**Kick-off: small bump-and-go robot vacuum cleaner**

Our customer is a brand that sells household goods online. Its buyers live in small flats with tile, laminate or vinyl floors. They want dust, hair and fluff gone without paying for a mapping robot. The machine runs until it meets something, leaves in another direction and carries on. Nobody should have to set it up.

We plan 200,000 a year. The shop price is about 25 US dollars, so the packed product may cost us no more than 7 dollars. Every return wipes out the profit on several sales. The machine must therefore survive a drop of 0.8 m in its carton and work when it is switched on.

Targets:
- Rigid body no more than 260 mm across and 80 mm high, to pass under sofas and between chair legs. Bristles may reach further.
- Mass no more than 600 g, to keep parcel cost down.
- At least 240 mm cleaned in one pass.
- Travel at 0.2 m/s or more on a clear floor.
- 1.2 hours of cleaning on a charge.
- Room for 150 ml of dust, about 30 g.
- It must free itself from walls and furniture without help.
- Emptying, cleaning the filter and changing worn brushes must need no tools.

It must charge from the brand's existing 5 V lead, which has a 3.5 × 1.35 mm barrel plug with a 10 mm grip. It must not drive off while plugged in. Some customers will try other adaptors, and that must not end in a fire or a dead product.

The product must meet IEC 60335-2-2, and its battery IEC 62133-2 and UN 38.3.

In the shop's pictures it should look at home beside dearer robots. Processes, suppliers and layout are open.

The designer's answer:

**What the brief comes down to**

The hard case is the wall. The machine must notice that it is blocked and turn away, within a total cost of 7 dollars. The second limit is energy: 1.2 hours of wheels, brushes and fan. The third is height, because fan, filter and dust space must fit under 80 mm.

I choose a round body 230 mm across, which slides along furniture without a corner to catch. The deck lies 67 mm above the floor.

**Turning away without sensors**

The usual layout has two driven wheels, each with a motor and gearbox, plus a bumper switch and a processor. The brushes then need at least one more motor. That is three motors and a controller before the fan, and the cost aim rules it out.

Instead, one motor drives an upright shaft into a two-wheel carrier that can swivel endlessly. Mitre gears turn the shaft's motion into wheel rotation. While the wheels roll, the carrier keeps its heading. When they are blocked, the same torque swings the carrier round and the machine leaves another way. No wire crosses the swivel.

The carrier sits 79 mm ahead of the centre, and two plain idlers run 58 mm behind the centre. With the mass centre just ahead of the middle, the nose carries about 2.2 N of the 4.9 N total.

- **Holding a heading:** a greased thrust ring drags with about 2.2 N × 22.4 mm × 0.1 = 5 mN m. Rolling needs about 2 mN m, so the carrier stays put.
- **Swinging at a wall:** with tyre friction of 1, one tyre slips at 1.1 N and the other pushes with up to 0.8 N. That needs 1.9 N × 11 mm = 21 mN m at the shaft.
- **Staying upright:** this push tips the carrier with 1.9 N × 21.75 mm = 41 mN m. The ring, 23 mm in radius, resists with 2.2 × 23 = 51 mN m. A ring only as wide as the 7 mm neck would resist with 8 mN m.

**One motor, 52:1**

A 130-size motor gives 0.7 mN m at 10,500 rpm. A 24:1 worm and a 26:12 spur stage make 52:1, so the 22 mm wheels turn at 202 rpm and travel at 0.23 m/s. The worm alone would give 0.5 m/s and less than half the wheel torque.

At 48 % worm efficiency the layshaft has 0.7 × 24 × 0.48 = 8 mN m. The brushes take about half, which leaves about 8 mN m at the wheels. A swing at a wall asks 21 × 12/26 + 4 = 14 mN m of the layshaft, before spur losses. The motor can give 43 mN m there at its 3.7 mN m stall.

The worm and mitre gears are acetal, and the worm wheel is nylon. The shafts are headed steel wire with shoulders, so every pressed gear has a stop. They run in greased bores in the ABS housings, because separate bearings would add cost.

**Brushes that may jam**

The brush axes lie 74 mm either side of the centre line. Tufts reaching 60 mm sweep 268 mm in all. At the suction slot they still reach to about 20 mm from the centre line, well within its 66 mm opening.

Each brush is 78 mm from the small pulley that drives it. Gears over that distance would need a string of idlers and would lock solid on a rug's fringe. Round 1.5 mm silicone belts cross it in one step and slip at about 13 mN m, an estimate still to be tested. Two meshing gears on the gearbox turn the brushes in opposite senses. Pulleys of 10 and 22 mm bring them to 199 rpm.

The brushes click onto split hexagonal spindles. Posts under the deck back the spindles while a brush is pushed on.

**Air within the energy budget**

The impeller is 44 mm across and needs about 0.94 mN m at 9,600 rpm. The two motors together draw 0.85 A. A 1,200 mAh cell gives 1.2/0.85 = 1.4 hours. A 1,000 mAh cell would fall just short of 1.2.

A 50 mm impeller at the same speed would take (50/44)⁵ = 1.9 times the power. The total would rise to about 1.25 A and the run would drop below one hour. I keep 44 mm and accept modest suction. At 2 l/s, air enters the 7.2 cm² slot at 2.8 m/s; whether that lifts dust, hair and fluff is to be tested.

Air rises through a tapering chimney into the dust well, passes a fleece disc and the impeller, and leaves at the rear. The chimney ends 50 mm above the floor, so dust does not fall back out while the machine stands level.

**A well instead of a bin**

A lift-out bin is pleasant to use, but needs a second wall. With 1.6 mm of wall and 0.5 mm of play, the outside alone would cost more than 25 ml. The well holds about 175 ml, so a bin would miss 150 ml. It would also add mouldings and seals.

The well is therefore a wall hanging from the shell and standing on the base. The user lifts the lid and tips the machine out. The filter's ring pulls off by hand.

**Mouldings and looks**

At 200,000 a year the housings are injection-moulded ABS, with 1.8 mm outer walls and mostly 1.6 mm inside. The base carries the wells, bearing towers, idler pockets and cell cradle in one piece, so one tool sets the carrier, brush and idler axes. Idlers are PP and tyres TPE.

A plain cap on the deck echoes the scanner of dearer robots and hides the shell's sprue mark. It contains nothing, and the shop text must not claim otherwise.

**Battery, board and leads**

The bought 18650 pack has its own protection circuit, and its supplier must show the battery certificates. It lies in a cradle under a screwed bridge with a foam pad, so a dropped parcel should not throw it into the board.

The board has no processor. A latching switch controls both motors through a transistor. The charging socket's break contact holds them off while a plug is in. A fuse, diode and voltage clamp guard against wrong adaptors, and each motor has its own resettable fuse.

The motors' leads run through forks clear of the belts, and the cell's pair goes straight to the board. The cell's plug is a larger type that fits neither motor header.

**Assembly and service**

Almost everything drops into the base from above: cell, gearbox, brush pulleys, fan and board. The carrier and axle go in from below. The belts are stretched on, and four long screws from below close the shell. Idlers, brushes, filter and lid follow. Changing the cell means removing those four screws, then the belts, the board and the cell's bridge.

**Check against the brief**

- **Size:** met, 230 mm across (limit 260) and 72.5 mm high over the cap (limit 80).
- **Mass:** 500 g estimated; to be tested by weighing.
- **Cleaned width:** 268 mm is swept; how well the outer dust reaches the slot is to be tested.
- **Speed:** 0.23 m/s at 3.7 V and rated load, but missed near the end of a charge: below about 3.3 V the motor falls under the 9,030 rpm that 0.2 m/s needs. The gearing must be made faster, which leaves less time to stop at an edge, or the board must switch off there, which shortens the run.
- **Run time:** 1.4 hours calculated for steady running; to be tested, since every wall and the floor sensors draw extra current.
- **Dust:** 175 ml estimated; to be tested by filling.
- **Freeing itself:** the torque is there; to be tested on real floors.
- **No tools:** met for lid, filter and brushes; the hand forces are to be tested.
- **Charging lead:** met, an 11 mm hole for the 10 mm grip, with the motors held off.
- **Wrong adaptors:** not shown; the fuse, diode and clamp need ratings for the highest voltage expected, then a test.
- **Carton drop, standards and looks beside dearer robots:** to be tested.
- **Cost:** not costed. The shared drive motor, the missing bumper switch and processor, the plastic bearings and the fixed dust well serve it; the floor sensors called for below add to it. Parts, assembly and packing must be priced against the 7 dollars.

One danger I don't accept: nothing senses an edge, so the machine can drive off a stair and hit someone below. Before release it must have floor sensors that stop both motors at an edge, whichever way it is travelling, tested at a stair from every side and on dark floors. This need is missed, and the model has no such sensors.

Still to be worked out are their number and places round the rim, clear of the bristles, the leads' way past the belts, and a circuit that holds both motors off without a processor. Straight ahead, the rim is only 115 − 79 = 36 mm in front of the drive axle. The machine must see the edge and stop within that distance, which it covers in 0.16 s at 0.23 m/s. A full cell gives 4.2 V. The motor, which runs at 13,000 rpm unloaded at 3.7 V and loses 2,500 rpm under load, then turns at about 13,000 × 4.2/3.7 − 2,500 = 12,300 rpm. That makes 0.27 m/s and leaves only 0.13 s. Over 1.2 hours the cell can give 1.2/1.2 = 1.0 A, so the sensors and the turns at walls may together add 0.15 A on average.

I accept two weaknesses. Coarse grit stays on the floor. Coverage is left to chance.

Four others stay open. The carrier's gear box clears the floor by only 1.7 mm, so rug edges can stop the machine; the customer must say whether rugs count. Hair can reach the unsealed axle, which needs guards at the wheels. The tipping margin, 51 against 41 mN m, shrinks on grippier floors; if measured friction uses it up, the tyres need a harder compound. Once stopped at an edge, the machine waits there until someone carries it away; to carry on, it needs a circuit that also backs it off.

design.py (build123d, millimetres) builds the pieces and their assembly, and ends with product, the parts list, where each made piece names the folder of its shop programs. Its other words: bodies: what moves as one, the first standing still; joins: how the copies of a body hold; joints: a tree, each at 0 in the pose drawn; holds_by: the pair that keeps a setting, or hand, or load; couples: gears, screws, belts and cables; rolls: how it runs on the floor; cables: drawn only; order: each copy with the way it comes from, and how far; show: about six seconds of the product at work; along: threaded on before the wire is fixed; in_place: wound, tied or threaded where it sits; yearly: how many are made in a year; spec: the ratings, loads, sizes and flows of such a product; turn: leaves its place by turning; drives: what moves each axis; tools: tool points with their payload. Part 1 of 3:

FILE: design.py
"""Round bump-and-go floor sweeper: a swivelling two-wheel drive, two belt-driven side brushes, a fan and a dust well.

It stands on its wheels with its front toward +y. Housings keep the heights above the floor as their own z.
"""
import math
from functools import cache

from build123d import *


# Mouldings and fastenings
WALL = 1.8
THIN = 1.6  # wall of the inner mouldings
RIB = 1.2
DRAFT = 1.0
RIB_DRAFT = 0.6
PLAY = 0.2
LEAD = 0.3  # lead-in chamfers
SCREW_D, SCREW_L, LONG_SCREW_L, SCREW_HEAD_D, SCREW_HEAD_H = 2.6, 8, 10, 4.9, 2.15
PILOT_D, PILOT_DEPTH, CLEAR_D, BOSS_D = 2.1, 21, 3.0, 5.6
SPIGOT_D, SPIGOT_H, SPIGOT_PLAY = 4.2, 0.8, 0.1
# Gears, wheels, worm, impeller and pin are pressed on knurls; the shafts are drawn smooth
SHAFT_D, PRESS_BORE, KNURL_BORE, RUN_BORE = 2.0, 1.95, 1.97, 2.2  # bores on a motor, on the other shafts, and greased
JOURNAL_D, COLLAR_L, VENT_D = 3.2, 0.8, 1.2  # what each press stops on: a shaft's shoulder or collar, or a bore's vented floor
JOURNAL_BORE = JOURNAL_D + PLAY

# Body
BODY_R = 115
BASE_Z, SEAM_Z, RIM_Z, DECK_Z = 6, 16.5, 64, 67
FLOOR_Z = BASE_Z + WALL
LEDGE_Z = DECK_Z - WALL
BASE_CHAMFER = (3.2, 2.5)  # across, high
RIM_IN_R, DECK_R = 106, 102.5
NOTCH_AT, NOTCH_W, NOTCH_SLANT, NOTCH_R = (105.5, 10), 10.2, 15, 105.7
FINGER_W, FINGER_Z, FINGER_REACH = 20.5, 62, 4  # the notch reaches under the lid's edge
RECESS_W, RECESS_Z, RECESS_DEPTH = 69, 32, WALL + 0.2
VENTS, VENT_PITCH, VENT_W, VENT_Z = 7, 8.4, 3.5, (24, 54)
RIM_SCREW_R, RIM_SCREW_ANGLES, RIM_SCREW_Z, CUP_D = 108, (71, 128.5, 248, 292), 11, 6.6
RIM_SCREW_L, RIM_BOSS_Z = 40, 44  # the screws run up through pillars into short, cored bosses
GUIDE_ANGLES, GUIDE_H, KEY_X = (35, 55, 90, 110, 145, 195, 228, 312, 345), 7, 1.5  # ribs that centre the shell and key it at its notches

# Deck
TURRET_AT, TURRET_D, TURRET_Z, DISH_D, DISH_Z = (0, 63), 46.5, 72.5, 54, 65
BUTTON_AT, BUTTON_D, BUTTON_CROWN, COLLAR_Z = (45, 69.5), 22.5, 1.4, 62
LAMP_AT, LAMP_D, LAMP_H, LAMP_DIMPLE_D = (0, 30.7), 3, 5.2, 4.6
DECK_GAP = 0.5  # round button and lamp, for the play of shell, board and pins
LID_ARC_AT, LID_ARC_R, LID_GAP = (24.5, -37.5), 60, 0.25
LID_FRONT = LID_ARC_AT[1] + LID_ARC_R
LID_REAR_R = math.hypot(*LID_ARC_AT) + LID_ARC_R
TAB_X, TAB_W, TAB_T, TAB_REACH = 27, 14, 1.5, 2
LAND_W, LAND_H, LAND_GAP = 37, 0.9, 0.1  # the lid's forward stop, in the seam between its tabs
CATCH_Z, BARB, CATCH_ARC, HOOK_ARC = 57.5, 1, 3.5, 16  # catches of lid and turret
CATCH_ANGLES = (258, 282)  # the lid's two, either side of the finger notch
CATCH_SETBACK = 0.55  # of their tips, which swing outward as the lid tilts on its tabs and must still enter their slots
WELL_INSET, SHELF_Z, SUMP_W = 9, 36, 103  # dust well under the lid
DAM_T, DAM_H, DAM_GAP, DAM_LEAN, DAM_END_X = 1.3, 2.5, 0.3, 10, 44.5  # inside the foot of its wall
ARCH_GAP = 0.4  # between its wall and the sides of the fan cover

# Underside
SLOT_AT, SLOT_L, SLOT_W, SLOT_LIP_Z = (0, 2), 69, 14.5, 4
CHIMNEY_Z, CHIMNEY_TAPER = 50, 3  # the well holds 175 ml below the chimney's rim
DRIVE_AT, DRIVE_WELL_D, DRIVE_RIM_Z, DRIVE_ROOF_Z = (0, 79), 53, 3.5, 26
BRUSH_AT, BRUSH_WELL_D, BRUSH_THROAT_D, BRUSH_THROAT_Z, BRUSH_ROOF_Z = (74, 34), 58, 47, 11, 15
IDLER_AT, IDLER_D, IDLER_W, POCKET = (72, -58.3), 28, 10, (16.4, 36.6)
IDLER_AXLE_D, IDLER_AXLE_L, AXLE_SLOT, AXLE_MOUTH = 2.5, 31, (32, 4.3), (21, 5.8)
CLIP_X, CLIP_W, CLIP_GAP = 12.6, 2.6, 1.7  # fingers that keep the idler axles
PIP_D, PIP_H, GATE_AT, GATE_D = 7.5, 1, (0, -49.3), 4
DIMPLE_X, DIMPLE_R, DIMPLE_H = 21.5, 7, 0.3  # either side of the pip

# Carrier
WHEEL_D, WHEEL_W, WHEEL_X, WHEEL_RIM_D, AXLE_L = 22, 6, 18, 16, 40
AXLE_Z = WHEEL_D / 2
CARRIER_D, CARRIER_W = 38, 24
CARRIER_TOP_Z, CARRIER_ROOF, NECK_D, NECK_Z = 21.7, 2.2, 7, 25.7
THRUST_R, WING_R, GREASE = 23, 23.4, 0.05  # the well's thrust ring rests on the wings of the carrier's roof
COVER_Z, GEAR_BOX, GEAR_BOX_Z = 3.5, (12, 11.6), 1.7
WINDOW, WINDOW_Y, HOOK_W, HOOK_Z, HOOK_PROUD = (10.5, 4), 11.7, 9, 5.3, 0.9
HOOK_LEDGE_Z = HOOK_Z + PLAY
PEG_AT, PEG_D = (7.9, -10), 2.8

# Gear train, 52:1 to the wheels
MODULE, PRESSURE_ANGLE, BACKLASH, SHIFT = 0.5, 20, 0.06, 0.3
WHEEL_TEETH, PINION_TEETH, OUTPUT_TEETH, PULLEY_TEETH, BEVEL_TEETH = 24, 12, 26, 24, 24
WORM_D, WORM_TURNS, WORM_HUB_L = 5, 5, 4.5
WORM_LEAD = math.pi * MODULE
FACE, HUB_D, BEARING_D = 3.6, 5, 5.6
BEVEL_FACE, BEVEL_BACK = 2.8, 8.3  # tooth length; from the apex to the hub's back
TRAIN = WHEEL_TEETH * OUTPUT_TEETH / PINION_TEETH
PULLEY_X = MODULE * PULLEY_TEETH / 2
LAY_Y = -math.sqrt((MODULE * (PINION_TEETH + OUTPUT_TEETH) / 2) ** 2 - PULLEY_X**2)  # layshaft behind the main shaft
WORM_Y = LAY_Y - MODULE * WHEEL_TEETH / 2 - WORM_D / 2

# Gearbox, about the main shaft
MOTOR_D, MOTOR_FLATS, MOTOR_L, MOTOR_SHAFT_L = 20, 15, 25, 9.5  # motor 130
MOTOR_BOSS, MOTOR_TAIL = (6, 1.6), (10, 2)  # its bearing bosses: across, high
MOTOR_X = -5.2
CASE_HALF = MOTOR_FLATS / 2 + 0.1 + THIN
SPLIT_Z = DRIVE_ROOF_Z + CASE_HALF
CASE_OUTLINE = [(-32.2, -27.9), (-1, -27.9), (15, -19), (15, -2), (6, 9.2), (-6, 9.2), (-12, -3.8), (-32.2, -3.8)]
CASE_SCREWS, MOUNT_SCREWS, EAR_D = [(-21, -0.6), (6.5, -27.4)], [(18.5, -6), (-11.5, 6.8)], 7.4
HUB_Z = (28.3, 37.8)  # gear hubs between their bearings
PULLEY_GEAR_Z, PULLEY_GEAR_H = 47.2, 6.2
MAIN_SHAFT_Z, LAYSHAFT_Z, GEAR_PIN_Z = (14.2, 44.2), (26.4, 53.4), (43.2, 53.7)
PIN_D, PIN_HEAD = 1.8, (3.6, 0.8)  # the second pulley gear runs on this pin

# Brushes
BELT_D, SMALL_PULLEY_D, BRUSH_PULLEY_D, BRUSH_PULLEY_H, BELT_Z = 1.5, 10, 22, 4, 51.7
SPINDLE_D, SPINDLE_WEB_Z, HEX_AF, HEX_Z, TOWER_D = 6, 27, 5, (7.7, 14.7), 9.6
PRONG_Z, PRONG_SLIT, PRONG_BARB, PRONG_W = 5.3, 2, 0.5, 2.6  # the spindle's split end, which a brush clicks on
TOWER_Z, KEEPER_Z = BELT_Z - BRUSH_PULLEY_H / 2 - PLAY, BELT_Z + BRUSH_PULLEY_H / 2 + 0.5
CAP_Z, CAP_FACE_D, CAP_D, CAP_TOP_Z, HUB_TOP_Z, CAP_WALL = 2.5, 30, 37.5, 8, 11.5, 1.4
CAP_WINDOW, CAP_WINDOW_R, GATEWAY_W = (3, 4.6), 11, 8
TUFTS, TUFT_R, TUFT_SPREAD, TUFT_NECK_R, FILAMENT_D = 3, 60, 14, 27, 0.55
ROOT, ROOT_R = (2.1, 6, 3.6), 13.7  # fused root of a tuft
BRUSH_ANGLES = {-1: 108, 1: 70}

# Fan
FAN_AT, FAN_COVER_R, FAN_COVER_Z, DUCT_W, DUCT_END_R = (0, -61), 48, 53, 69, 109.3
FAN_SCREW_AT, FAN_SCREW_Z, FAN_LEG_AT, FAN_LEG_Z, FAN_FLANGE_R = (40, 11), 50, (38, -7), 20, 45
FAN_MOTOR_D, FAN_MOTOR_L, FAN_SHAFT_L, FAN_MOTOR_SCREW_X, FAN_PLATE_Z = 24.4, 20, 8, 8.5, 32.5
IMPELLER_D, IMPELLER_Z, BLADES, EYE_D = 44, (36.4, 50.4), 14, 30
DISC_R, SHROUD_R = 18, 18.8  # outside of its back disc, inside of the ring on its blades
BLADE = [(13, 0), (17.5, -22), (21.1, -36)]  # radius and angle; the blades leave at 37 degrees
VOLUTE = [(24.5, -60), (25.4, -10), (27, 45), (29.2, 110), (31.6, 180)]  # radius and angle, from the tongue on
MOUTH_X = 27.5  # half of the duct's mouth
FILTER_D, FILTER_T, FILTER_Z, GRILLE_RIBS, RING_T = 46, 1.5, 57.5, 6, 1.4
RING_H, RING_GAP, RING_BEAD, RING_CATCH, BEAD_ARC = 3.6, 0.5, 0.5, 1.6, 30  # the ring's skirt and its two beads
FILTER_PINCH = 0.7 * FILTER_T

# Cell and board
CELL_AT, CELL_D, CELL_L = (-9, 34.5, 18.5), 18.4, 69  # 18650 with its protection
SADDLE_D, SADDLE_X, CLAMP_SPAN, CLAMP_W, CLAMP_Z = 19.4, 28, 30, 8, 21  # for packs of 18 to 19 across; the clamp bridges the cell's middle
PAD, PAD_R, PAD_SQUEEZE = (7, 10, 4), 1, 0.3  # self-adhesive foam under the clamp
CLAMP_ROOF_Z = CELL_AT[2] + CELL_D / 2 + PAD[2] * (1 - PAD_SQUEEZE)
BOARD_TURN, BOARD_Z, BOARD_T = 45, 34.4, 1.6
BOARD_TOP = BOARD_Z + BOARD_T
BOARD_OUTLINE = [(17, 11), (25, 3), (110, 3), (110, 13), (106, 27), (17, 27)]
BOARD_SCREWS, BOARD_HOLE_D = [(50, 22), (96, 21)], 4  # the holes sit on spigots
JACK_AT, JACK_FRONT, JACK_AXIS, JACK_HOLE_D = (100.2, 9), 10.8, 3.6, 11  # barrel socket 3.5 x 1.35; the hole passes the plug's grip
JACK_TABS = [(0, 0, 0), (0, -5, 0), (3.3, -2.5, 90)]
JST_PH = {"pitch": 2, "pin": 0.5, "hole": 0.75, "body": (5.9, 4.5, 6), "top": 8}
JST_XH = {"pitch": 2.5, "pin": 0.64, "hole": 1, "body": (7.4, 5.75, 7), "top": 9.8}
PLUGS = {"drive": ((34, 22), JST_PH), "fan": ((48, 8), JST_PH), "cell": ((35, 8), JST_XH)}  # the cell's plug fits no motor's header
SWITCH_W, SWITCH_H, SWITCH_OUT, SWITCH_STEM, SWITCH_TRAVEL, SWITCH_PINS = 8.5, 8.2, 12.5, 3.3, 2.5, (2.5, 5)
LAMP_PITCH, WIRE_D = 2.54, 1.2
# forks that grip the motors' leads, away from the belts and from the wall of the dust well: x, y, z and the lead's heading
DRIVE_FORK, FAN_FORKS = (-42, 47, 31, 270), [(49, -90.5, 15, 30), (57.5, -80, 21, 80), (57.5, -44, 25, 90), (58, -4, 25, 90)]

UP, DOWN = (Align.CENTER, Align.CENTER, Align.MIN), (Align.CENTER, Align.CENTER, Align.MAX)
SIDES = (-1, 1)


def slope(angle):
    return math.tan(math.radians(angle))


def polar(r, angle):
    return r * math.cos(math.radians(angle)), r * math.sin(math.radians(angle))


def both(point):
    """A place on the right and its twin on the left."""
    return [(side * point[0], *point[1:]) for side in SIDES]


def spun(point, angle):
    return polar(math.hypot(*point), math.degrees(math.atan2(point[1], point[0])) + angle)


def shifted(point, by):
    return point[0] + by[0], point[1] + by[1]


def wall_r(z):
    """Outside radius of the body, which is widest at the seam."""
    return BODY_R - abs(z - SEAM_Z) * slope(DRAFT)


RIM_SCREWS = [polar(RIM_SCREW_R, angle) for angle in RIM_SCREW_ANGLES]
SWITCH_AT, LAMP_PAD = spun(BUTTON_AT, -BOARD_TURN), spun(LAMP_AT, -BOARD_TURN)
CLAMP_SCREWS = [(CELL_AT[0], CELL_AT[1] + side * CLAMP_SPAN / 2) for side in SIDES]


def turned(profile, arc=360):
    """A profile of (radius, z) revolved about z; a sector lies evenly about +x."""
    with BuildPart() as part:
        with BuildSketch(Plane.XZ.rotated((0, 0, -arc / 2 if arc < 360 else 0))):
            Polygon(*profile, align=None)
        revolve(axis=Axis.Z, revolution_arc=arc)
    return part.part


def drafted(outline, z0, z1, angle=DRAFT):
    """The outline at z0, extruded to z1 and narrowing by the draft angle on the way."""
    way = math.copysign(1, z1 - z0)
    with BuildPart() as part:
        extrude([face.moved(Pos(0, 0, z0)) for face in outline.faces()], abs(z1 - z0), dir=(0, 0, way))
    flanks = lambda solid: [face for face in solid.faces() if abs(face.normal_at().Z) < 0.5]
    return Part([solid.draft(flanks(solid), Plane((0, 0, z0), z_dir=(0, 0, way)), angle) for solid in part.solids()])


def block(width, depth, z0, z1, at=(0, 0), angle=RIB_DRAFT):
    with BuildSketch() as outline:
        with Locations(at):
            Rectangle(width, depth)
    return drafted(outline.sketch, z0, z1, angle)


def prism(profile, plane, width):
    """A profile on a plane, extruded evenly to both sides."""
    with BuildPart() as part:
        with BuildSketch(plane):
            Polygon(*profile, align=None)
        extrude(amount=width / 2, both=True)
    return part.part


def post(d, root, tip, angle=RIB_DRAFT):
    """A round post or pin, d across at its tip."""
    return turned([(0, root), (d / 2 + abs(tip - root) * slope(angle), root), (d / 2, tip), (0, tip)])


def bore(d, z0, z1, leads=(LEAD, LEAD)):
    """A straight hole from z0 to z1 with a lead-in at each end that has one."""
    way, r = math.copysign(1, z1 - z0), d / 2
    start = [(r + leads[0], z0), (r, z0 + way * leads[0])] if leads[0] else [(r, z0)]
    end = [(r, z1 - way * leads[1]), (r + leads[1], z1)] if leads[1] else [(r, z1)]
    return turned([(0, z0), *start, *end, (0, z1)])


def seat_bore(d, mouth, floor, end, bevel):
    """A bore that is pressed on a shaft until the shaft's chamfered end meets its floor; a vent runs on to the end."""
    r = d / 2
    return turned([(0, mouth), (r + LEAD, mouth), (r, mouth + LEAD), (r, floor - bevel), (r - bevel, floor), (VENT_D / 2, floor), (VENT_D / 2, end), (0, end)])


def pilot(mouth, floor):
    """The drafted hole that a tapping screw cuts its thread in."""
    way, r = math.copysign(1, floor - mouth), PILOT_D / 2 + 0.04
    return turned([(0, mouth), (r + 0.2, mouth), (r, mouth + way * LEAD), (r - abs(floor - mouth) * slope(RIB_DRAFT), floor), (0, floor)])


def boss(root, tip, spigot_d=SPIGOT_D):
    """A boss for a tapping screw; a spigot on its tip centres the piece that it carries."""
    way = math.copysign(1, tip - root)
    top = tip + way * SPIGOT_H
    with BuildPart() as part:
        add(post(BOSS_D, root, tip))
        add(post(spigot_d - 0.2, tip, top, 7))
        add(pilot(top, top - way * min(PILOT_DEPTH, abs(top - root) - 0.2)), mode=Mode.SUBTRACT)
    return part.part


def spigot_hole(z):
    """The screw hole through a lug that lies on a boss at z."""
    r, deep = SPIGOT_D / 2 + SPIGOT_PLAY, SPIGOT_H + 0.1
    return turned([(0, z), (r, z), (r - 0.1, z + deep), (CLEAR_D / 2, z + deep), (CLEAR_D / 2, z + WALL), (0, z + WALL)])


def barb_back(r, ramp):
    """The face by which a barb holds: square for good (ramp 0), or at 45 degrees (ramp 1), which lets go."""
    heel = CATCH_Z - PLAY + 0.35 * ramp
    return [(r + 0.08, heel), (r + BARB, heel - ramp * (BARB - 0.08))]


def catch(r, root, arc, thick, ramp, setback=0.1):
    """A snap arm that hangs from an edge of radius r, with its barb outward. Its lead-in begins by the setback inside that edge."""
    heel, nose = barb_back(r, ramp)
    tip = nose[1] - 2.6
    with BuildPart() as arm:
        add(turned([(r - thick, root), (r, root), heel, nose, (nose[0], nose[1] - 0.4), (r - setback, tip), (r - thick + 0.12, tip)], 2 * arc))
        add(block(10, r * math.radians(arc), root, tip, (r, 0)), mode=Mode.INTERSECT)
    return arm.part


# ---------------------------------------------------------------- outlines


def notch_outline(grow):
    with BuildSketch() as outline:
        with Locations(Location(NOTCH_AT, -NOTCH_SLANT)):
            Rectangle(30, NOTCH_W + 2 * grow)
        Circle(NOTCH_R - grow, mode=Mode.SUBTRACT)
        mirror(about=Plane.YZ)
    return outline.sketch


def lid_outline(inset, width=None):
    """A straight front edge, two large corner arcs and a rear arc about the body's centre."""
    x, y = LID_ARC_AT
    r, rear = LID_ARC_R - inset, LID_REAR_R - inset
    meet = polar(rear, math.degrees(math.atan2(y, x)))
    with BuildSketch() as outline:
        with BuildLine():
            Line((-x, y + r), (x, y + r))
            ThreePointArc((x, y + r), (x + r, y), meet)
            ThreePointArc(meet, (0, -rear), (-meet[0], meet[1]))
            ThreePointArc((-meet[0], meet[1]), (-x - r, y), (-x, y + r))
        make_face()
        if width:
            Rectangle(width, 2 * BODY_R, mode=Mode.INTERSECT)
    return outline.sketch


def slot_outline(inset):
    with BuildSketch() as outline:
        with Locations(SLOT_AT):
            SlotOverall(SLOT_L - 2 * inset, SLOT_W - 2 * inset)
    return outline.sketch


def sump_outline(grow):
    """The deep part of the dust well, between the idler hoods, at the height of its shelves."""
    return lid_outline(WELL_INSET + (LEDGE_Z - SHELF_Z) * slope(DRAFT) + 0.5 - grow, SUMP_W + 2 * grow)


SUMP_FOOT = -(SHELF_Z - FLOOR_Z) * slope(DRAFT)  # by this the sump's outline has shrunk at the floor


# ---------------------------------------------------------------- base


def idler_pocket(t):
    """The room of an idler, grown by t."""
    with BuildPart() as pocket:
        with BuildSketch() as outline:
            RectangleRounded(POCKET[0] + 2 * t, POCKET[1] + 2 * t, 1 + t)
        add(drafted(outline.sketch, BASE_Z + t / 2 if t else BASE_Z - 1, IDLER_D + 2 + t))
        with BuildSketch(Plane.YZ):
            with Locations((0, 1)):
                RectangleRounded(POCKET[1] + 2 * t + 1, 2 * (IDLER_D + 0.9 + t), POCKET[1] / 2 - 2 + t)
        extrude(amount=POCKET[0], both=True, mode=Mode.INTERSECT)
    return pocket.part


def axle_seat():
    """The tapered notch in a hood's walls, whose roof bears on the idler's axle."""
    mouth, seat, top = AXLE_SLOT[1] / 2, IDLER_AXLE_D / 2 + 0.1, (IDLER_D + IDLER_AXLE_D) / 2
    half = [(mouth, BASE_Z - 1), (mouth, FLOOR_Z), (seat + 0.05, top - 2.5), (seat, top)]
    with BuildPart() as notch:
        add(prism(half + [(-y, z) for y, z in half[::-1]], Plane.YZ, AXLE_SLOT[0]))
        add(block(*AXLE_MOUTH, BASE_Z - 1, BASE_Z + 1))
    return notch.part


CLIP_TOP = IDLER_D / 2 - math.sqrt(IDLER_AXLE_D**2 - CLIP_GAP**2) / 2 - 0.04


def clip_profile(side):
    root, tip = AXLE_SLOT[1] / 2, CLIP_GAP / 2
    return [(side * y, z) for y, z in ((root, FLOOR_Z), (tip, CLIP_TOP - 0.5), (tip, CLIP_TOP), (tip + 1.05, CLIP_TOP), (root + RIB, FLOOR_Z))]


def brush_well(t):
    """The room of a brush hub with its conical mouth, grown by t."""
    foot = BASE_Z + t / 2
    flare = (BRUSH_WELL_D - BRUSH_THROAT_D) / 2 / (BRUSH_THROAT_Z - BASE_Z)
    return turned([(0, foot), (BRUSH_WELL_D / 2 + t * (1.5 - flare / 2), foot), (BRUSH_THROAT_D / 2 + t, BRUSH_THROAT_Z + t / 2),
                   (BRUSH_THROAT_D / 2 + t - 0.2, BRUSH_ROOF_Z + t), (0, BRUSH_ROOF_Z + t)])


def base_form(t):
    """The base's pan, t inside its outer face."""
    across, high = BASE_CHAMFER
    top, edge = SEAM_Z + t, wall_r(BASE_Z + high)
    with BuildPart() as form:
        add(turned([(0, BASE_Z + t), (edge - across - t / 3, BASE_Z + t), (edge - t, BASE_Z + high + t / 2), (BODY_R - t + t * slope(DRAFT), top), (0, top)]))
        add(drafted(notch_outline(t), top, BASE_Z - 1, -DRAFT), mode=Mode.SUBTRACT)
    return form.part


def guide_rib(heel):
    """A rib with a ramp that leads a wall of the shell onto the seam. The wall begins at x = 0; heel: the chamfer at its foot."""
    foot, top = FLOOR_Z - 0.5, SEAM_Z + GUIDE_H
    with BuildPart() as rib:
        add(prism([(-5, foot), (0.5 - heel, foot), (0.5, foot + heel), (0.5, SEAM_Z), (-PLAY, SEAM_Z), (-0.3, top - 2), (-1.2, top), (-3, top)], Plane.XZ, 3))
        add(block(20, RIB + 0.2, FLOOR_Z - 1, top + 0.5), mode=Mode.INTERSECT)
    return rib.part


@cache
def make_base():
    well_r, ceiling = DRIVE_WELL_D / 2, DRIVE_ROOF_Z - WALL
    with BuildPart() as base:
        add(base_form(0))
        add(base_form(WALL), mode=Mode.SUBTRACT)
        # ribs that centre the shell, and a pair at each notch that clocks it before button and lamp enter their holes
        with Locations(*[Rot(0, 0, angle) * Pos(BODY_R - WALL, 0) for angle in GUIDE_ANGLES]):
            add(guide_rib(2))
        with Locations(*[Location(at, angle) for at, angle in zip(both(NOTCH_AT), (180 + NOTCH_SLANT, -NOTCH_SLANT))]):
            with Locations(*[Location((KEY_X, side * (NOTCH_W / 2 + WALL)), -side * 90) for side in SIDES]):
                add(guide_rib(0.2))
        # sunk rim screws; their pillars take the spigots of the shell's bosses
        with Locations(*RIM_SCREWS):
            add(post(CUP_D + 2.6, FLOOR_Z - 0.2, RIM_SCREW_Z + WALL))
            add(post(BOSS_D + 0.8, RIM_SCREW_Z + WALL, RIM_BOSS_Z))
            add(post(CUP_D - 0.2, BASE_Z - 1, RIM_SCREW_Z, DRAFT), mode=Mode.SUBTRACT)
            r = SPIGOT_D / 2 + SPIGOT_PLAY
            add(turned([(0, RIM_SCREW_Z), (CLEAR_D / 2, RIM_SCREW_Z), (CLEAR_D / 2, RIM_SCREW_Z + WALL), (r - 0.02, RIM_BOSS_Z - 0.2), (r + 0.15, RIM_BOSS_Z),
                        (0, RIM_BOSS_Z)]), mode=Mode.SUBTRACT)
        # drive well with its raised rim; a collar centres the carrier, and a wide thrust ring keeps it upright
        with Locations(DRIVE_AT):
            add(turned([(0, DRIVE_RIM_Z), (well_r - 0.6, DRIVE_RIM_Z), (well_r - 0.1, DRIVE_RIM_Z + 0.5), (well_r, BASE_Z), (well_r + 0.1, FLOOR_Z),
                        (well_r - 0.2, DRIVE_ROOF_Z - 1), (well_r - 1.2, DRIVE_ROOF_Z), (0, DRIVE_ROOF_Z)]))
            mouth, collar, thrust = CARRIER_TOP_Z + LEAD, NECK_D / 2 + WALL, CARRIER_TOP_Z + GREASE
            add(turned([(0, DRIVE_RIM_Z), (well_r - 1.4, DRIVE_RIM_Z), (well_r - 1.8, DRIVE_RIM_Z + 0.5), (well_r - 2.2, ceiling), (collar + 0.2, ceiling),
                        (collar, mouth), (0, mouth)]), mode=Mode.SUBTRACT)
            add(turned([(THRUST_R - RIB - 0.1, ceiling), (THRUST_R - RIB, thrust), (THRUST_R, thrust), (THRUST_R + 0.1, ceiling)]))
            add(bore(NECK_D + PLAY, mouth, DRIVE_ROOF_Z, (LEAD, 0)), mode=Mode.SUBTRACT)
            with Locations(*MOUNT_SCREWS):
                add(boss(DRIVE_ROOF_Z, SPLIT_Z - WALL))
        # brush wells and their bearing towers
        with Locations(*both(BRUSH_AT)):
            add(brush_well(WALL))
            add(post(TOWER_D, BRUSH_ROOF_Z + WALL, TOWER_Z))
            add(brush_well(0), mode=Mode.SUBTRACT)
            add(post(SPINDLE_D + 0.3, TOWER_Z, BRUSH_ROOF_Z), mode=Mode.SUBTRACT)
        # idler hoods, axle seats, clips and end stops
        with Locations(*both(IDLER_AT)):
            add(idler_pocket(WALL))
            add(idler_pocket(0), mode=Mode.SUBTRACT)
            add(axle_seat(), mode=Mode.SUBTRACT)
            with Locations(*both((CLIP_X, 0))):
                with BuildPart(mode=Mode.PRIVATE) as clips:
                    add([prism(clip_profile(side), Plane.YZ, 2 * CLIP_W) for side in SIDES])
                    add(block(CLIP_W, 10, FLOOR_Z, CLIP_TOP + 1), mode=Mode.INTERSECT)
                add(clips.part)
            with Locations(*both((AXLE_SLOT[0] / 2 + RIB / 2 + 0.1, 0))):
                add(block(RIB + 0.2, AXLE_SLOT[1] + 2, FLOOR_Z, IDLER_D / 2 + 2))
        # suction slot: a rounded lip below, a tapering chimney above
        with BuildPart() as slot:
            add(drafted(slot_outline(0), BASE_Z, SLOT_LIP_Z, 5))
            add(drafted(slot_outline(THIN), SLOT_LIP_Z, CHIMNEY_Z, CHIMNEY_TAPER), mode=Mode.SUBTRACT)
            fillet(slot.edges().group_by(Axis.Z)[0], 0.6)
        add(drafted(slot_outline(0), FLOOR_Z, CHIMNEY_Z, CHIMNEY_TAPER))
        add(drafted(slot_outline(THIN), SLOT_LIP_Z, CHIMNEY_Z, CHIMNEY_TAPER), mode=Mode.SUBTRACT)
        # dam inside the foot of the dust well, from the fan cover round to the fan cover; its slope leads the wall down
        with BuildPart():
            add(drafted(sump_outline(SUMP_FOOT - DAM_GAP), FLOOR_Z, FLOOR_Z + DAM_H, DAM_LEAN))
            add(drafted(sump_outline(SUMP_FOOT - DAM_GAP - DAM_T), FLOOR_Z, FLOOR_Z + DAM_H, -RIB_DRAFT), mode=Mode.SUBTRACT)
            with Locations(FAN_AT):
                Box(2 * DAM_END_X, BODY_R, BODY_R, align=(Align.CENTER, Align.MAX, Align.MIN), mode=Mode.SUBTRACT)
        # fan: pip and dimples, a ring round the motor's end with a gap for the leads, and two bosses
        with Locations(FAN_AT):
            add(turned([(0, BASE_Z - PIP_H), (PIP_D / 2 - 0.4, BASE_Z - PIP_H), (PIP_D / 2, BASE_Z), (0, BASE_Z)]))
            add(post(PIP_D - 3, FLOOR_Z, FLOOR_Z - PIP_H, 10), mode=Mode.SUBTRACT)
            with Locations(*both((DIMPLE_X, 0, BASE_Z + DIMPLE_H - DIMPLE_R))):
                Sphere(DIMPLE_R, rotation=(90, 0, 180), mode=Mode.SUBTRACT)
            seat_r, seat_top = FAN_MOTOR_D / 2 + 0.4, FAN_PLATE_Z - FAN_MOTOR_L + 5
            with BuildPart(mode=Mode.PRIVATE) as seat:
                add(turned([(seat_r, FLOOR_Z), (seat_r + THIN, FLOOR_Z), (seat_r + THIN - 0.1, seat_top), (seat_r + 0.5, seat_top),
                            (seat_r + 0.1, seat_top - 0.6)]))
                add(block(16, 20, seat_top, FLOOR_Z, (0, -seat_r), DRAFT), mode=Mode.SUBTRACT)
            add(seat.part)
            with Locations(*both(FAN_LEG_AT)):
                add(boss(FLOOR_Z, FAN_LEG_Z))
        with Locations(GATE_AT):
            add(post(GATE_D - 0.6, BASE_Z, DRIVE_RIM_Z, 7))  # stub of the sprue, cut level with the drive well's rim
        # cell cradle
        with BuildPart(mode=Mode.PRIVATE) as cradle:
            with Locations(*[shifted(CELL_AT, at) for at in both((SADDLE_X, 0))]):
                add(block(THIN, SADDLE_D + 2.4, FLOOR_Z, CELL_AT[2] - 2))
            with Locations(Pos(*CELL_AT) * Pos(0, 0, (SADDLE_D - CELL_D) / 2)):
                Cylinder(SADDLE_D / 2, CELL_L, rotation=(0, 90, 0), mode=Mode.SUBTRACT)
            with Locations(*[shifted(CELL_AT, at) for at in both((CELL_L / 2 + PLAY + THIN / 2, 0))]):
                add(block(THIN, 10, FLOOR_Z, CELL_AT[2] - 3))
        add(cradle.part)
        with Locations(*CLAMP_SCREWS):
            add(boss(FLOOR_Z, CLAMP_Z))
        with Locations(*[spun(at, BOARD_TURN) for at in BOARD_SCREWS]):
            add(boss(FLOOR_Z, BOARD_Z, BOARD_HOLE_D - SPIGOT_PLAY))
        for x, y, z, heading in (DRIVE_FORK, *FAN_FORKS):
            with Locations(Location((x, y), heading)):
                add(block(WALL, 2 * WIRE_D + 3.4, FLOOR_Z, z + 3))
                add(block(2 * WALL, 2 * WIRE_D - 0.05, z + 3, z - WIRE_D / 2), mode=Mode.SUBTRACT)
    return base.part


# ---------------------------------------------------------------- shell, lid, turret, button


def body_cone(inset):
    return turned([(0, SEAM_Z), (BODY_R - inset, SEAM_Z), (wall_r(DECK_Z + 5) - inset, DECK_Z + 5), (0, DECK_Z + 5)])


def shell_form(t):
    """The shell's outside, or what lies t inside it."""
    foot, above = SEAM_Z - t, DECK_Z + 2
    with BuildPart() as form:
        add(turned([(0, foot), (BODY_R - t + t * slope(DRAFT), foot), (wall_r(RIM_Z - 0.7 * t) - t, RIM_Z - 0.7 * t),
                    (RIM_IN_R + 0.5 + 0.7 * t, DECK_Z - 1.3 * t),
                    (RIM_IN_R + 0.8 * t, DECK_Z - 0.3 - 1.2 * t), (RIM_IN_R - 0.2 + 0.8 * t, LEDGE_Z - t),
                    (DECK_R + 0.5 - t, LEDGE_Z - t), (DECK_R - t, DECK_Z - t), (0, DECK_Z - t)]))
        add(drafted(notch_outline(t), foot, above, -RIB_DRAFT), mode=Mode.SUBTRACT)
        with BuildPart(mode=Mode.SUBTRACT):  # recess round the exhaust
            add(block(RECESS_W + 2 * t, 20, RECESS_Z - t, above, (0, -BODY_R), -DRAFT))
            add(body_cone(RECESS_DEPTH + t), mode=Mode.SUBTRACT)
        add(drafted(lid_outline(-LID_GAP - 0.8 * t), LEDGE_Z - t, above, -DRAFT), mode=Mode.SUBTRACT)
        add(block(FINGER_W + 2 * t, 20 + 2 * t, FINGER_Z - t, above, (0, FINGER_REACH - LID_REAR_R - 10), -DRAFT), mode=Mode.SUBTRACT)
        with Locations(TURRET_AT):
            add(turned([(0, DISH_Z - t), (TURRET_D / 2 + 1 + t / 4, DISH_Z - t), (DISH_D / 2 - 0.2 + t, DECK_Z - 1 - 0.9 * t),
                        (DISH_D / 2 + t, DECK_Z - t), (0, DECK_Z - t)]), mode=Mode.SUBTRACT)
    return form.part


def dust_well(t, foot=FLOOR_Z):
    """The room of the dust well, grown by t: a shelf over each idler, and a sump between them."""
    with BuildPart() as well:
        add(drafted(lid_outline(WELL_INSET - t), LEDGE_Z - t / 2, SHELF_Z - t))
        add(drafted(sump_outline(t), SHELF_Z - t, foot))
    return well.part


def fan_dome(t, foot=FLOOR_Z):
    """The round part of the fan cover, t inside its outer face."""
    top_r = FAN_COVER_R - (FAN_COVER_Z - FLOOR_Z) * slope(DRAFT) - t
    with BuildPart() as dome:
        add(turned([(0, foot), (FAN_COVER_R - t, foot), (top_r, FAN_COVER_Z - t), (0, FAN_COVER_Z - t)]))
        fillet(dome.edges().filter_by(GeomType.CIRCLE).sort_by(Axis.Z)[-1], 2 - t)
    return dome.part


def arch():
    """The room that the wall of the dust well leaves for the fan cover."""
    with BuildPart() as room:
        with Locations((*FAN_AT, PLAY - ARCH_GAP)):
            add(fan_dome(-ARCH_GAP, FLOOR_Z - 1))
    return room.part


def vent_slots():
    """Seven slots, widest at the recess's step, where cavity and core pass each other."""
    step = RECESS_Z - WALL / 2
    half = [(VENT_W / 2 - abs(z - step) * slope(RIB_DRAFT), z) for z in (VENT_Z[0], step, VENT_Z[1])]
    with BuildPart() as slots:
        with Locations((0, 6 - BODY_R, 0)):
            with GridLocations(VENT_PITCH, 0, VENTS, 1):
                add(prism(half + [(-x, z) for x, z in half[::-1]], Plane.XZ, 14))
    return slots.part


JACK_PLANE = Plane((*spun((BODY_R - 4, JACK_AT[1]), BOARD_TURN), BOARD_TOP + JACK_AXIS), z_dir=(*polar(1, BOARD_TURN), 0))


def catch_keeper(r, root, arc):
    """The lip that a catch of radius r snaps under."""
    return turned([(r, root), (r + 0.5 + RIB, root), (r + 0.35 + RIB, CATCH_Z), (r, CATCH_Z)], arc)


def catch_slot(r, arc):
    return turned([(r - 2.2, CATCH_Z - 1), (r + 0.3, CATCH_Z - 1), (r + 0.2, DECK_Z - 1), (r - 2.1, DECK_Z - 1)], arc)


@cache
def make_shell():
    with BuildPart() as shell:
        add(shell_form(0))
        add(shell_form(WALL), mode=Mode.SUBTRACT)
        # dust well, chamfered at its foot and arched over the fan cover
        add(dust_well(THIN))
        add(dust_well(0, FLOOR_Z - 1), mode=Mode.SUBTRACT)
        add(drafted(sump_outline(SUMP_FOOT + LEAD + 0.1), FLOOR_Z, FLOOR_Z + 0.5, 45), mode=Mode.SUBTRACT)
        add(arch(), mode=Mode.SUBTRACT)
        add(vent_slots(), mode=Mode.SUBTRACT)
        # bosses of the rim screws, cored up to the rim and tied to the wall by a thin rib
        for angle in RIM_SCREW_ANGLES:
            with Locations(Rot(0, 0, angle) * Pos(RIM_SCREW_R, 0)):
                add(boss(RIM_Z + 0.6, RIM_BOSS_Z))
                add(block(3.4, 0.6 * WALL, RIM_Z - 0.3, RIM_Z - 9, (3.8, 0)))
        # posts that back the spindles while a brush is pushed on
        with Locations(*both(BRUSH_AT)):
            add(post(SPINDLE_D + 0.2, DECK_Z - 1, KEEPER_Z))
            add(post(SPINDLE_D - 2, KEEPER_Z, LEDGE_Z), mode=Mode.SUBTRACT)
        # windows of the lid's tabs, slots and keepers of its catches
        with Locations(*both((TAB_X, LID_FRONT + LID_GAP, LEDGE_Z))):
            Box(TAB_W + 2, 10, 4, align=DOWN, mode=Mode.SUBTRACT)
        with Locations(*[Rot(0, 0, angle) for angle in CATCH_ANGLES]):
            add(catch_keeper(LID_REAR_R - LID_GAP, LEDGE_Z - 1, CATCH_ARC + 3))
            add(catch_slot(LID_REAR_R - LID_GAP, CATCH_ARC + 1), mode=Mode.SUBTRACT)
        with Locations(TURRET_AT):
            add(post(GATE_D, DISH_Z, DECK_Z, 5))  # stub of the sprue, under the turret
            with PolarLocations(0, 3, 90):
                add(catch_keeper(TURRET_D / 2, DISH_Z - 1, HOOK_ARC + 2))
                add(catch_slot(TURRET_D / 2, HOOK_ARC + 2), mode=Mode.SUBTRACT)
        # button hole with its guide collar, lamp hole, and the hole for the charging plug
        with Locations(BUTTON_AT):
            add(post(BUTTON_D + 2 * (DECK_GAP + RIB), DECK_Z - 1, COLLAR_Z))
            r = BUTTON_D / 2 + DECK_GAP
            add(turned([(0, COLLAR_Z), (r + 0.4, COLLAR_Z), (r + 0.06, COLLAR_Z + 0.4), (r, DECK_Z - 0.3), (r + 0.3, DECK_Z), (0, DECK_Z)]), mode=Mode.SUBTRACT)
        with Locations(LAMP_AT):
            add(bore(LAMP_D + 2 * DECK_GAP, LEDGE_Z, DECK_Z, (0.7, (LAMP_DIMPLE_D - LAMP_D) / 2 - DECK_GAP)), mode=Mode.SUBTRACT)
        with BuildSketch(JACK_PLANE):
            Circle(JACK_HOLE_D / 2)
        extrude(amount=6, mode=Mode.SUBTRACT)
    return shell.part


@cache
def make_lid():
    front, under = LID_FRONT - LID_GAP, LEDGE_Z - LID_GAP
    with BuildPart() as lid:
        with BuildSketch(Plane.XY.offset(LEDGE_Z)):
            add(lid_outline(LID_GAP))
        extrude(amount=WALL)
        fillet(lid.edges().group_by(Axis.Z)[-1], 0.8)
        with BuildSketch(Plane.XY.offset(LEDGE_Z)):  # lip that centres the lid, which the suction draws onto its ledge
            add(lid_outline(WELL_INSET + 0.3))
            add(lid_outline(WELL_INSET + 0.3 + RIB), mode=Mode.SUBTRACT)
        extrude(amount=-2)
        with Locations(*both((TAB_X, 0))):
            tip = front + 2 * LID_GAP + TAB_REACH
            add(prism([(front - THIN, LEDGE_Z), (front, LEDGE_Z), (front, under), (tip - 0.5, under), (tip, under - 0.5),
                       (tip, under - TAB_T), (front - THIN, under - TAB_T)], Plane.YZ, TAB_W))
        stop = LID_FRONT + LID_GAP - LAND_GAP  # keeps 0.6 of each barb under its keeper
        add(prism([(front - 1, LEDGE_Z), (stop, LEDGE_Z), (stop, LEDGE_Z + 0.4), (stop - 0.12, LEDGE_Z + LAND_H), (front - 1, LEDGE_Z + LAND_H)],
                  Plane.YZ, LAND_W))
        with Locations(*[Rot(0, 0, angle) for angle in CATCH_ANGLES]):  # a fingertip in the notch lifts both with 8 to 13 N
            add(catch(LID_REAR_R - LID_GAP, LEDGE_Z, CATCH_ARC, RIB - 0.05, ramp=1, setback=CATCH_SETBACK))
    return lid.part


@cache
def make_turret():
    r = TURRET_D / 2
    with BuildPart() as turret:
        add(turned([(0, TURRET_Z), (r - 0.15, TURRET_Z), (r, DISH_Z), (r - THIN, DISH_Z), (r - THIN - 0.15, TURRET_Z - THIN), (0, TURRET_Z - THIN)]))
        fillet(turret.edges().filter_by(GeomType.CIRCLE).sort_by(Axis.Z)[-2:], 0.6)
        with PolarLocations(0, 3, 90):
            add(catch(r, DISH_Z, HOOK_ARC, RIB + 0.1, ramp=0))
    return turret.part


BUTTON_SEAT_Z = BOARD_TOP + SWITCH_OUT
FLANGE_Z = COLLAR_Z - 0.7 - RIB  # the gap under the collar lets the switch come right out


@cache
def make_button():
    r, edge, flange = BUTTON_D / 2, DECK_Z - 0.3, BUTTON_D / 2 + 1.5
    inner, crown = r - 1.4, DECK_Z - 0.3 + BUTTON_CROWN
    with BuildPart() as button:
        with BuildSketch(Plane.XZ):
            with BuildLine():
                TangentArc((0, crown), (r - 0.08, edge), tangent=(1, 0))
                Polyline((r - 0.08, edge), (r, FLANGE_Z + RIB), (flange, FLANGE_Z + RIB), (flange, FLANGE_Z), (inner, FLANGE_Z), (inner - 0.1, edge - 1.3))
                TangentArc((0, crown - THIN), (inner - 0.1, edge - 1.3), tangent=(1, 0))
                Line((0, crown), (0, crown - THIN))
            make_face()
        revolve(axis=Axis.Z)
        # hollow stem, pushed on the switch's square and kept there by the flange
        add(post(5.8, crown - 1, BUTTON_SEAT_Z - 1.4))
        add(post(2.6, BUTTON_SEAT_Z, crown - THIN), mode=Mode.SUBTRACT)
        with Locations((0, 0, BUTTON_SEAT_Z)):
            Box(SWITCH_STEM - 0.06, SWITCH_STEM - 0.06, 2, align=DOWN, mode=Mode.SUBTRACT)
    return button.part


# ---------------------------------------------------------------- fan


def volute_outline(grow):
    """The spiral about the impeller, from the tongue on, and its duct to the rear."""
    spiral = [polar(r, angle) for r, angle in VOLUTE]
    knee, rear = -40, -60
    with BuildSketch() as outline:
        with BuildLine():
            ThreePointArc(*spiral[:3])
            ThreePointArc(*spiral[2:])
            Polyline(spiral[-1], (-MOUTH_X, knee), (-MOUTH_X, rear), (MOUTH_X, rear), (MOUTH_X, knee), spiral[0])
        make_face()
        if grow:
            offset(amount=grow, kind=Kind.INTERSECTION)
    return outline.sketch


def duct_limit():
    """What lies inside the shell's rear wall, about the fan's axis."""
    return Pos(0, -FAN_AT[1]) * turned([(0, 0), (DUCT_END_R + 0.6, 0), (DUCT_END_R - 0.1, 60), (0, 60)])


@cache
def make_fan_casing():
    floor, top, ledge = FAN_PLATE_Z + THIN, FAN_COVER_Z - THIN, FAN_SCREW_Z - WALL
    with BuildPart() as casing:
        add(drafted(volute_outline(THIN + 0.2), FAN_PLATE_Z, top, RIB_DRAFT))
        add(drafted(volute_outline(0), floor, top, -RIB_DRAFT), mode=Mode.SUBTRACT)
        add(duct_limit(), mode=Mode.INTERSECT)
        # a flange outside the spiral, with the bosses that carry the cover
        with BuildSketch(Plane.XY.offset(FAN_PLATE_Z)):
            with Locations((0, (FAN_SCREW_AT[1] + FAN_LEG_AT[1]) / 2)):
                Rectangle(2 * FAN_COVER_R, FAN_SCREW_AT[1] - FAN_LEG_AT[1] + 2 * BOSS_D)
            Circle(FAN_FLANGE_R, mode=Mode.INTERSECT)
        extrude(amount=THIN)
        with Locations(*both(FAN_SCREW_AT)):
            add(boss(floor, ledge))
        # cupped legs on the base's bosses; their screws are reached with the impeller on
        with Locations(*both(FAN_LEG_AT)):
            add(post(8.4, FAN_PLATE_Z, FAN_LEG_Z))
            add(post(5.6, floor, FAN_LEG_Z + WALL), mode=Mode.SUBTRACT)
            add(spigot_hole(FAN_LEG_Z), mode=Mode.SUBTRACT)
        # face of a 320 motor: boss 6, two M2 screws 17 apart
        add(bore(6 + PLAY, FAN_PLATE_Z, floor, (LEAD, 0)), mode=Mode.SUBTRACT)
        with Locations(*both((FAN_MOTOR_SCREW_X, 0))):
            add(bore(2.3, FAN_PLATE_Z, floor, (0, 0)), mode=Mode.SUBTRACT)
    return casing.part


def cover_form(t):
    foot = FLOOR_Z - t
    with BuildPart() as form:
        add(fan_dome(t, foot))
        add(block(DUCT_W - 2 * t, 30 + 2 * t, foot, FAN_COVER_Z - t, (0, -40 - t), DRAFT))
    return form.part


def lead_gap():
    """The notch in the cover's skirt through which the fan's leads pass."""
    return block(10, 6, FLOOR_Z - 1, FLOOR_Z + 7, (DUCT_W / 2, -32), 3)


@cache
def make_fan_cover():
    under, r = FAN_COVER_Z - THIN, FILTER_D / 2
    with BuildPart() as cover:
        add(cover_form(0))
        add(cover_form(THIN), mode=Mode.SUBTRACT)
        add(duct_limit(), mode=Mode.INTERSECT)
        add(lead_gap(), mode=Mode.SUBTRACT)
        # collar of the filter, inlet and spiral grille
        neck, ledge = r - RING_BEAD - 0.1, FILTER_Z - RING_CATCH
        add(turned([(r - THIN - 0.1, FAN_COVER_Z), (neck, FAN_COVER_Z), (neck, ledge - r + neck), (r, ledge), (r, ledge + 0.4), (neck, FILTER_Z),
                    (r - THIN, FILTER_Z)]))
        add(bore(EYE_D, under, FAN_COVER_Z, (0, 0.8)), mode=Mode.SUBTRACT)
        with BuildSketch(mode=Mode.PRIVATE) as rib:
            SlotArc(Edge.make_three_point_arc(polar(3.4, 0), polar(13, 40), polar(r - 1.2, 62)), RIB + 0.1)
        with PolarLocations(0, GRILLE_RIBS):
            add(drafted(rib.sketch, under, FILTER_Z, RIB_DRAFT))
        add(turned([(2.4, under), (4.3, under), (4.2, FILTER_Z), (2.5, FILTER_Z)]))
        # sunk screws, in cups that are tied to the skirt
        with Locations(*[Rot(0, 0, math.degrees(math.atan2(y, x))) for x, y in both(FAN_SCREW_AT)]):
            add(block(4, 6, under + 0.5, FAN_SCREW_Z - WALL, (math.hypot(*FAN_SCREW_AT) + 3, 0)))
        with Locations(*both(FAN_SCREW_AT)):
            add(post(8, under + 0.5, FAN_SCREW_Z - WALL))
            add(post(5.5, FAN_COVER_Z, FAN_SCREW_Z, DRAFT), mode=Mode.SUBTRACT)
            add(spigot_hole(FAN_SCREW_Z - WALL), mode=Mode.SUBTRACT)
    return cover.part


IMPELLER_H = IMPELLER_Z[1] - IMPELLER_Z[0]


def impeller_eye():
    """The cone from the disc's rim to the inside of the ring, on which the halves of the mould pass each other."""
    return turned([(0, 0), (DISC_R, 0), (SHROUD_R, IMPELLER_H), (0, IMPELLER_H)])


@cache
def make_impeller():
    """Backward-curved blades between a back disc and a ring, which keeps them from splaying. It turns anticlockwise seen from above."""
    r, foot, ring_z = IMPELLER_D / 2, -1.8, IMPELLER_H - RIB
    shaft_end = FAN_PLATE_Z + FAN_SHAFT_L - IMPELLER_Z[0]
    with BuildPart() as impeller:
        with BuildSketch(mode=Mode.PRIVATE) as blade:
            SlotArc(Edge.make_three_point_arc(*(polar(*point) for point in BLADE)), RIB)
        with BuildPart():  # the blades' inner parts stand on the disc
            Cylinder(r, RIB, align=UP)
            with PolarLocations(0, BLADES):
                add(drafted(blade.sketch, RIB, IMPELLER_H))
            add(impeller_eye(), mode=Mode.INTERSECT)
        with BuildPart():  # their outer parts hang from the ring
            with Locations((0, 0, ring_z)):
                Cylinder(r, RIB, align=UP)
            with PolarLocations(0, BLADES):
                add(drafted(blade.sketch, ring_z, 0))
            add(impeller_eye(), mode=Mode.SUBTRACT)
        add(turned([(0, foot), (2.4, foot), (2.5, 0), (3.2, RIB), (2.4, shaft_end + 1), (1.6, shaft_end + 1.8), (0, shaft_end + 1.8)]))
        add(bore(PRESS_BORE, foot, shaft_end, (LEAD, 0)), mode=Mode.SUBTRACT)
    return impeller.part


@cache
def make_filter():
    with BuildPart() as disc:
        Cylinder(FILTER_D / 2 + 0.2, FILTER_T, align=UP)
    return disc.part


RING_R, BEAD_R = FILTER_D / 2 + RING_GAP, FILTER_D / 2 - RING_BEAD
BEAD_BACK = [(r, r - FILTER_D / 2 - RING_CATCH - 0.03) for r in (BEAD_R, RING_R + 0.1)]  # at 45 degrees, under the collar's lip

def bead_window():
    """The way of the steel that forms a bead's back, through the ring's flange."""
    top = FILTER_PINCH + RIB + 1
    return turned([(BEAD_R - 0.3, top), (BEAD_R - 0.15, BEAD_BACK[0][1]), *BEAD_BACK, (RING_R + 0.2, top)], BEAD_ARC)


@cache
def make_filter_ring():
    """Its flange pinches the fleece. It springs oval to pass the collar's lip, and pulls off with 20 N. z = 0 is the top of the collar."""
    r, top = RING_R, FILTER_PINCH + RIB
    with BuildPart() as ring:
        add(turned([(r + 0.1, -RING_H), (r + RING_T + 0.1, -RING_H), (r + RING_T, top - 0.4), (r + RING_T - 0.4, top), (r - 2.6, top),
                    (r - 2.7, FILTER_PINCH), (r, FILTER_PINCH)]))
        with PolarLocations(0, 2):
            add(turned([*BEAD_BACK, (r + 0.4, BEAD_BACK[1][1]), (r + 0.4, -RING_H), (r, -RING_H), (BEAD_R, BEAD_BACK[0][1] - 0.4)], BEAD_ARC - 2))
            add(bead_window(), mode=Mode.SUBTRACT)
        with PolarLocations(r + RING_T + 0.3, 4, 45):  # grips
            add(post(2.4, -RING_H, top - 0.6, 2))
    return ring.part


# ---------------------------------------------------------------- gears


def flank(teeth, shift=0.0, addendum=1.0):
    """(radius, half angle of the tooth) from root to tip of an involute spur gear."""
    pitch, alpha = MODULE * teeth / 2, math.radians(PRESSURE_ANGLE)
    base, root, tip = pitch * math.cos(alpha), pitch + MODULE * (shift - 1.25), pitch + MODULE * (shift + addendum)
    involute = lambda a: math.tan(a) - a
    at_base = (MODULE * (math.pi / 2 + 2 * shift * math.tan(alpha)) - BACKLASH) / 2 / pitch + involute(alpha)
    half = lambda r: math.degrees(at_base - involute(math.acos(min(base / r, 1))))
    start = max(base, root + 0.1)
    return [(r, half(r)) for r in (root, start, (start + tip) / 2, tip)]


def toothed(teeth, points):
    """A gear's outline with a tooth on +x, from the four points of a flank."""
    step, edges = 360 / teeth, []
    for k in range(teeth):
        rise, fall = ([polar(r, k * step + side * half) for r, half in points] for side in SIDES)
        root = [fall[0], polar(points[0][0], (k + 0.5) * step), polar(points[0][0], (k + 1) * step - points[0][1])]
        arcs = rise[1:], (rise[3], polar(points[3][0], k * step), fall[3]), fall[1:], root
        edges += [Edge.make_line(*rise[:2]), Edge.make_line(*fall[:2]), *(Edge.make_three_point_arc(*arc) for arc in arcs)]
    with BuildSketch() as outline:
        make_face(Wire(edges).edges())
    return outline.sketch


def spur(teeth, z0, z1, shift=0.0, addendum=1.0):
    with BuildPart() as gear:
        with BuildSketch(Plane.XY.offset(z0)):
            add(toothed(teeth, flank(teeth, shift, addendum)))
        extrude(amount=z1 - z0)
    return gear.part


def relief(r0, r1, mouth, floor):
    """The ring-shaped hollow that leaves a wheel its web."""
    return turned([(r0, mouth), (r1, mouth), (r1 - 0.1, floor), (r0 + 0.1, floor)])


HUB_L = HUB_Z[1] - HUB_Z[0]
WORM_WHEEL_Z = SPLIT_Z - FACE / 2 - HUB_Z[0]
OUTPUT_GEAR_Z = 0.5  # the output gear's hub stands out under its web
WORM_L = WORM_TURNS * WORM_LEAD
WORM_X = PULLEY_X - 3 * WORM_LEAD  # where the thread starts


def worm_bore():
    return seat_bore(PRESS_BORE, -WORM_HUB_L, MOTOR_X + MOTOR_SHAFT_L - WORM_X, WORM_L, 0.2)


@cache
def make_worm():
    """One start, right-handed. The thread starts at z = 0 with its groove on +x."""
    tip, root = WORM_D / 2 + MODULE, WORM_D / 2 - 1.25 * MODULE
    half = lambda r: 180 * (WORM_LEAD / 2 - 2 * BACKLASH - 2 * (r - WORM_D / 2) * slope(PRESSURE_ANGLE)) / WORM_LEAD
    radii = [root + (tip - root) * k / 8 for k in range(9)]
    with BuildPart() as worm:
        with BuildSketch(mode=Mode.PRIVATE) as section:
            with BuildLine():
                for side in SIDES:
                    Spline([polar(r, 180 + side * half(r)) for r in radii])
                ThreePointArc(polar(tip, 180 - half(tip)), (-tip, 0), polar(tip, 180 + half(tip)))
                ThreePointArc(polar(root, 180 - half(root)), (root, 0), polar(root, 180 + half(root)))
            make_face()
        turn = Solid.extrude_linear_with_rotation(section.face(), (0, 0, 0), (0, 0, WORM_LEAD), 360)
        with Locations(*[(0, 0, k * WORM_LEAD) for k in range(WORM_TURNS)]):
            add(turn)
        Cylinder(tip + 0.1, WORM_HUB_L, align=DOWN)
        # a chamfer blunts the thread's end
        add(turned([(root - 0.1, WORM_L), (tip + 0.2, WORM_L - 1.4), (tip + 0.2, WORM_L + 1), (root - 0.1, WORM_L + 1)]), mode=Mode.SUBTRACT)
        add(worm_bore(), mode=Mode.SUBTRACT)
    return worm.part


@cache
def make_worm_wheel():
    """The worm's wheel above, the pinion below."""
    top = WORM_WHEEL_Z + FACE
    with BuildPart() as wheel:
        add(spur(PINION_TEETH, 0, WORM_WHEEL_Z, SHIFT))
        add(spur(WHEEL_TEETH, WORM_WHEEL_Z, top))
        add(relief(HUB_D / 2, 4.2, top, top - 1.8), mode=Mode.SUBTRACT)
        add(post(HUB_D - 0.2, top, HUB_L, DRAFT))
        add(bore(KNURL_BORE, 0, HUB_L), mode=Mode.SUBTRACT)
    return wheel.part


@cache
def make_output_gear():
    with BuildPart() as gear:
        add(spur(OUTPUT_TEETH, OUTPUT_GEAR_Z, OUTPUT_GEAR_Z + FACE, -SHIFT))
        add(relief(HUB_D / 2, 4.5, OUTPUT_GEAR_Z + FACE, FACE - 1.3), mode=Mode.SUBTRACT)
        add(post(HUB_D - 0.2, OUTPUT_GEAR_Z + FACE, HUB_L, DRAFT))
        add(post(HUB_D - 0.2, OUTPUT_GEAR_Z, 0))
        add(bore(KNURL_BORE, 0, HUB_L), mode=Mode.SUBTRACT)
    return gear.part


def belt_groove(d, z):
    """A round-bottomed groove for a cord whose middle runs on diameter d."""
    r = 0.56 * BELT_D
    with BuildPart() as groove:
        with BuildSketch(Plane.XZ):
            with Locations((d / 2 - BELT_D / 2 + r, z)):
                Circle(r)
                Polygon((0, -r), (3, -r - 0.3), (3, r + 0.3), (0, r), align=None)
        revolve(axis=Axis.Z)
    return groove.part


PULLEY_FACE = 3


@cache
def make_pulley_gear():
    with BuildPart() as gear:
        add(spur(PULLEY_TEETH, 0, PULLEY_FACE, addendum=1.1))  # long teeth, as the belts draw the pair apart
        Cylinder(SMALL_PULLEY_D / 2 + 0.3, PULLEY_GEAR_H, align=UP)
        add(belt_groove(SMALL_PULLEY_D, BELT_Z - PULLEY_GEAR_Z), mode=Mode.SUBTRACT)
        add(relief(2.2, 4.2, 0, 2.2), mode=Mode.SUBTRACT)
        add(bore(KNURL_BORE, 0, PULLEY_GEAR_H), mode=Mode.SUBTRACT)
    return gear.part


BEVEL_R, BEVEL_TOE = MODULE * BEVEL_TEETH / 2, MAIN_SHAFT_Z[0] - AXLE_Z
BEVEL_TIP = MODULE * math.sqrt(0.5)  # the addendum, along the radius and along the axis


@cache
def make_bevel_gear():
    """A mitre gear with its apex at the origin and its hub toward +z."""
    virtual, toe = BEVEL_TEETH * math.sqrt(2), 1 - BEVEL_FACE / (BEVEL_R * math.sqrt(2))
    rises = [((r - MODULE * virtual / 2) * math.sqrt(0.5), half * math.sqrt(2)) for r, half in flank(virtual)]
    cone = lambda z: [(z * (BEVEL_R + rise) / (BEVEL_R - rise), half) for rise, half in rises]  # the teeth's section at z
    heel = 1.6 * BEVEL_TIP * 1.25
    with BuildPart() as gear:
        for z in (3, BEVEL_R + 2):
            with BuildSketch(Plane.XY.offset(z)):
                add(toothed(BEVEL_TEETH, cone(z)))
        loft(ruled=True)
        front, over = toe * (BEVEL_R + heel), 2 * BEVEL_TIP
        add(turned([(0, front), (toe * (BEVEL_R - heel), front), (toe * (BEVEL_R + over), toe * (BEVEL_R - over)), (BEVEL_R + over, BEVEL_R - over),
                    (BEVEL_R - heel, BEVEL_R + heel), (0, BEVEL_R + heel)]), mode=Mode.INTERSECT)
        add(post(HUB_D - 0.2, BEVEL_R, BEVEL_BACK))
        add(post(HUB_D - 1, front, BEVEL_TOE))
        add(bore(KNURL_BORE, BEVEL_TOE, BEVEL_BACK), mode=Mode.SUBTRACT)
    return gear.part


def shaft_profile(d, ends, thick=()):
    """A shaft between its chamfered ends, drawn from z = 0; thick: where its journal or collar begins and ends."""
    r, length = d / 2, ends[1] - ends[0]
    steps = [(radius, z - ends[0]) for z, radii in zip(thick, ((r, JOURNAL_D / 2), (JOURNAL_D / 2, r))) for radius in radii]
    return [(0, 0), (r - LEAD, 0), (r, LEAD), *steps, (r, length - LEAD), (r - LEAD, length), (0, length)]


MAIN_SHAFT = shaft_profile(SHAFT_D, MAIN_SHAFT_Z, (AXLE_Z + BEVEL_BACK, HUB_Z[0]))  # shoulders for the mitre gear and the output gear
LAYSHAFT = shaft_profile(SHAFT_D, LAYSHAFT_Z, (HUB_Z[1], PULLEY_GEAR_Z))  # shoulders for the worm wheel and the pulley gear
DRIVE_AXLE = shaft_profile(SHAFT_D, (-AXLE_L / 2, AXLE_L / 2), (-BEVEL_TOE, COLLAR_L - BEVEL_TOE))  # a collar for the mitre gear
IDLER_AXLE = shaft_profile(IDLER_AXLE_D, (0, IDLER_AXLE_L))


@cache
def make_main_shaft():
    return turned(MAIN_SHAFT)


@cache
def make_layshaft():
    return turned(LAYSHAFT)


@cache
def make_drive_axle():
    return turned(DRIVE_AXLE)


@cache
def make_idler_axle():
    return turned(IDLER_AXLE)


PIN_L = GEAR_PIN_Z[1] - GEAR_PIN_Z[0]
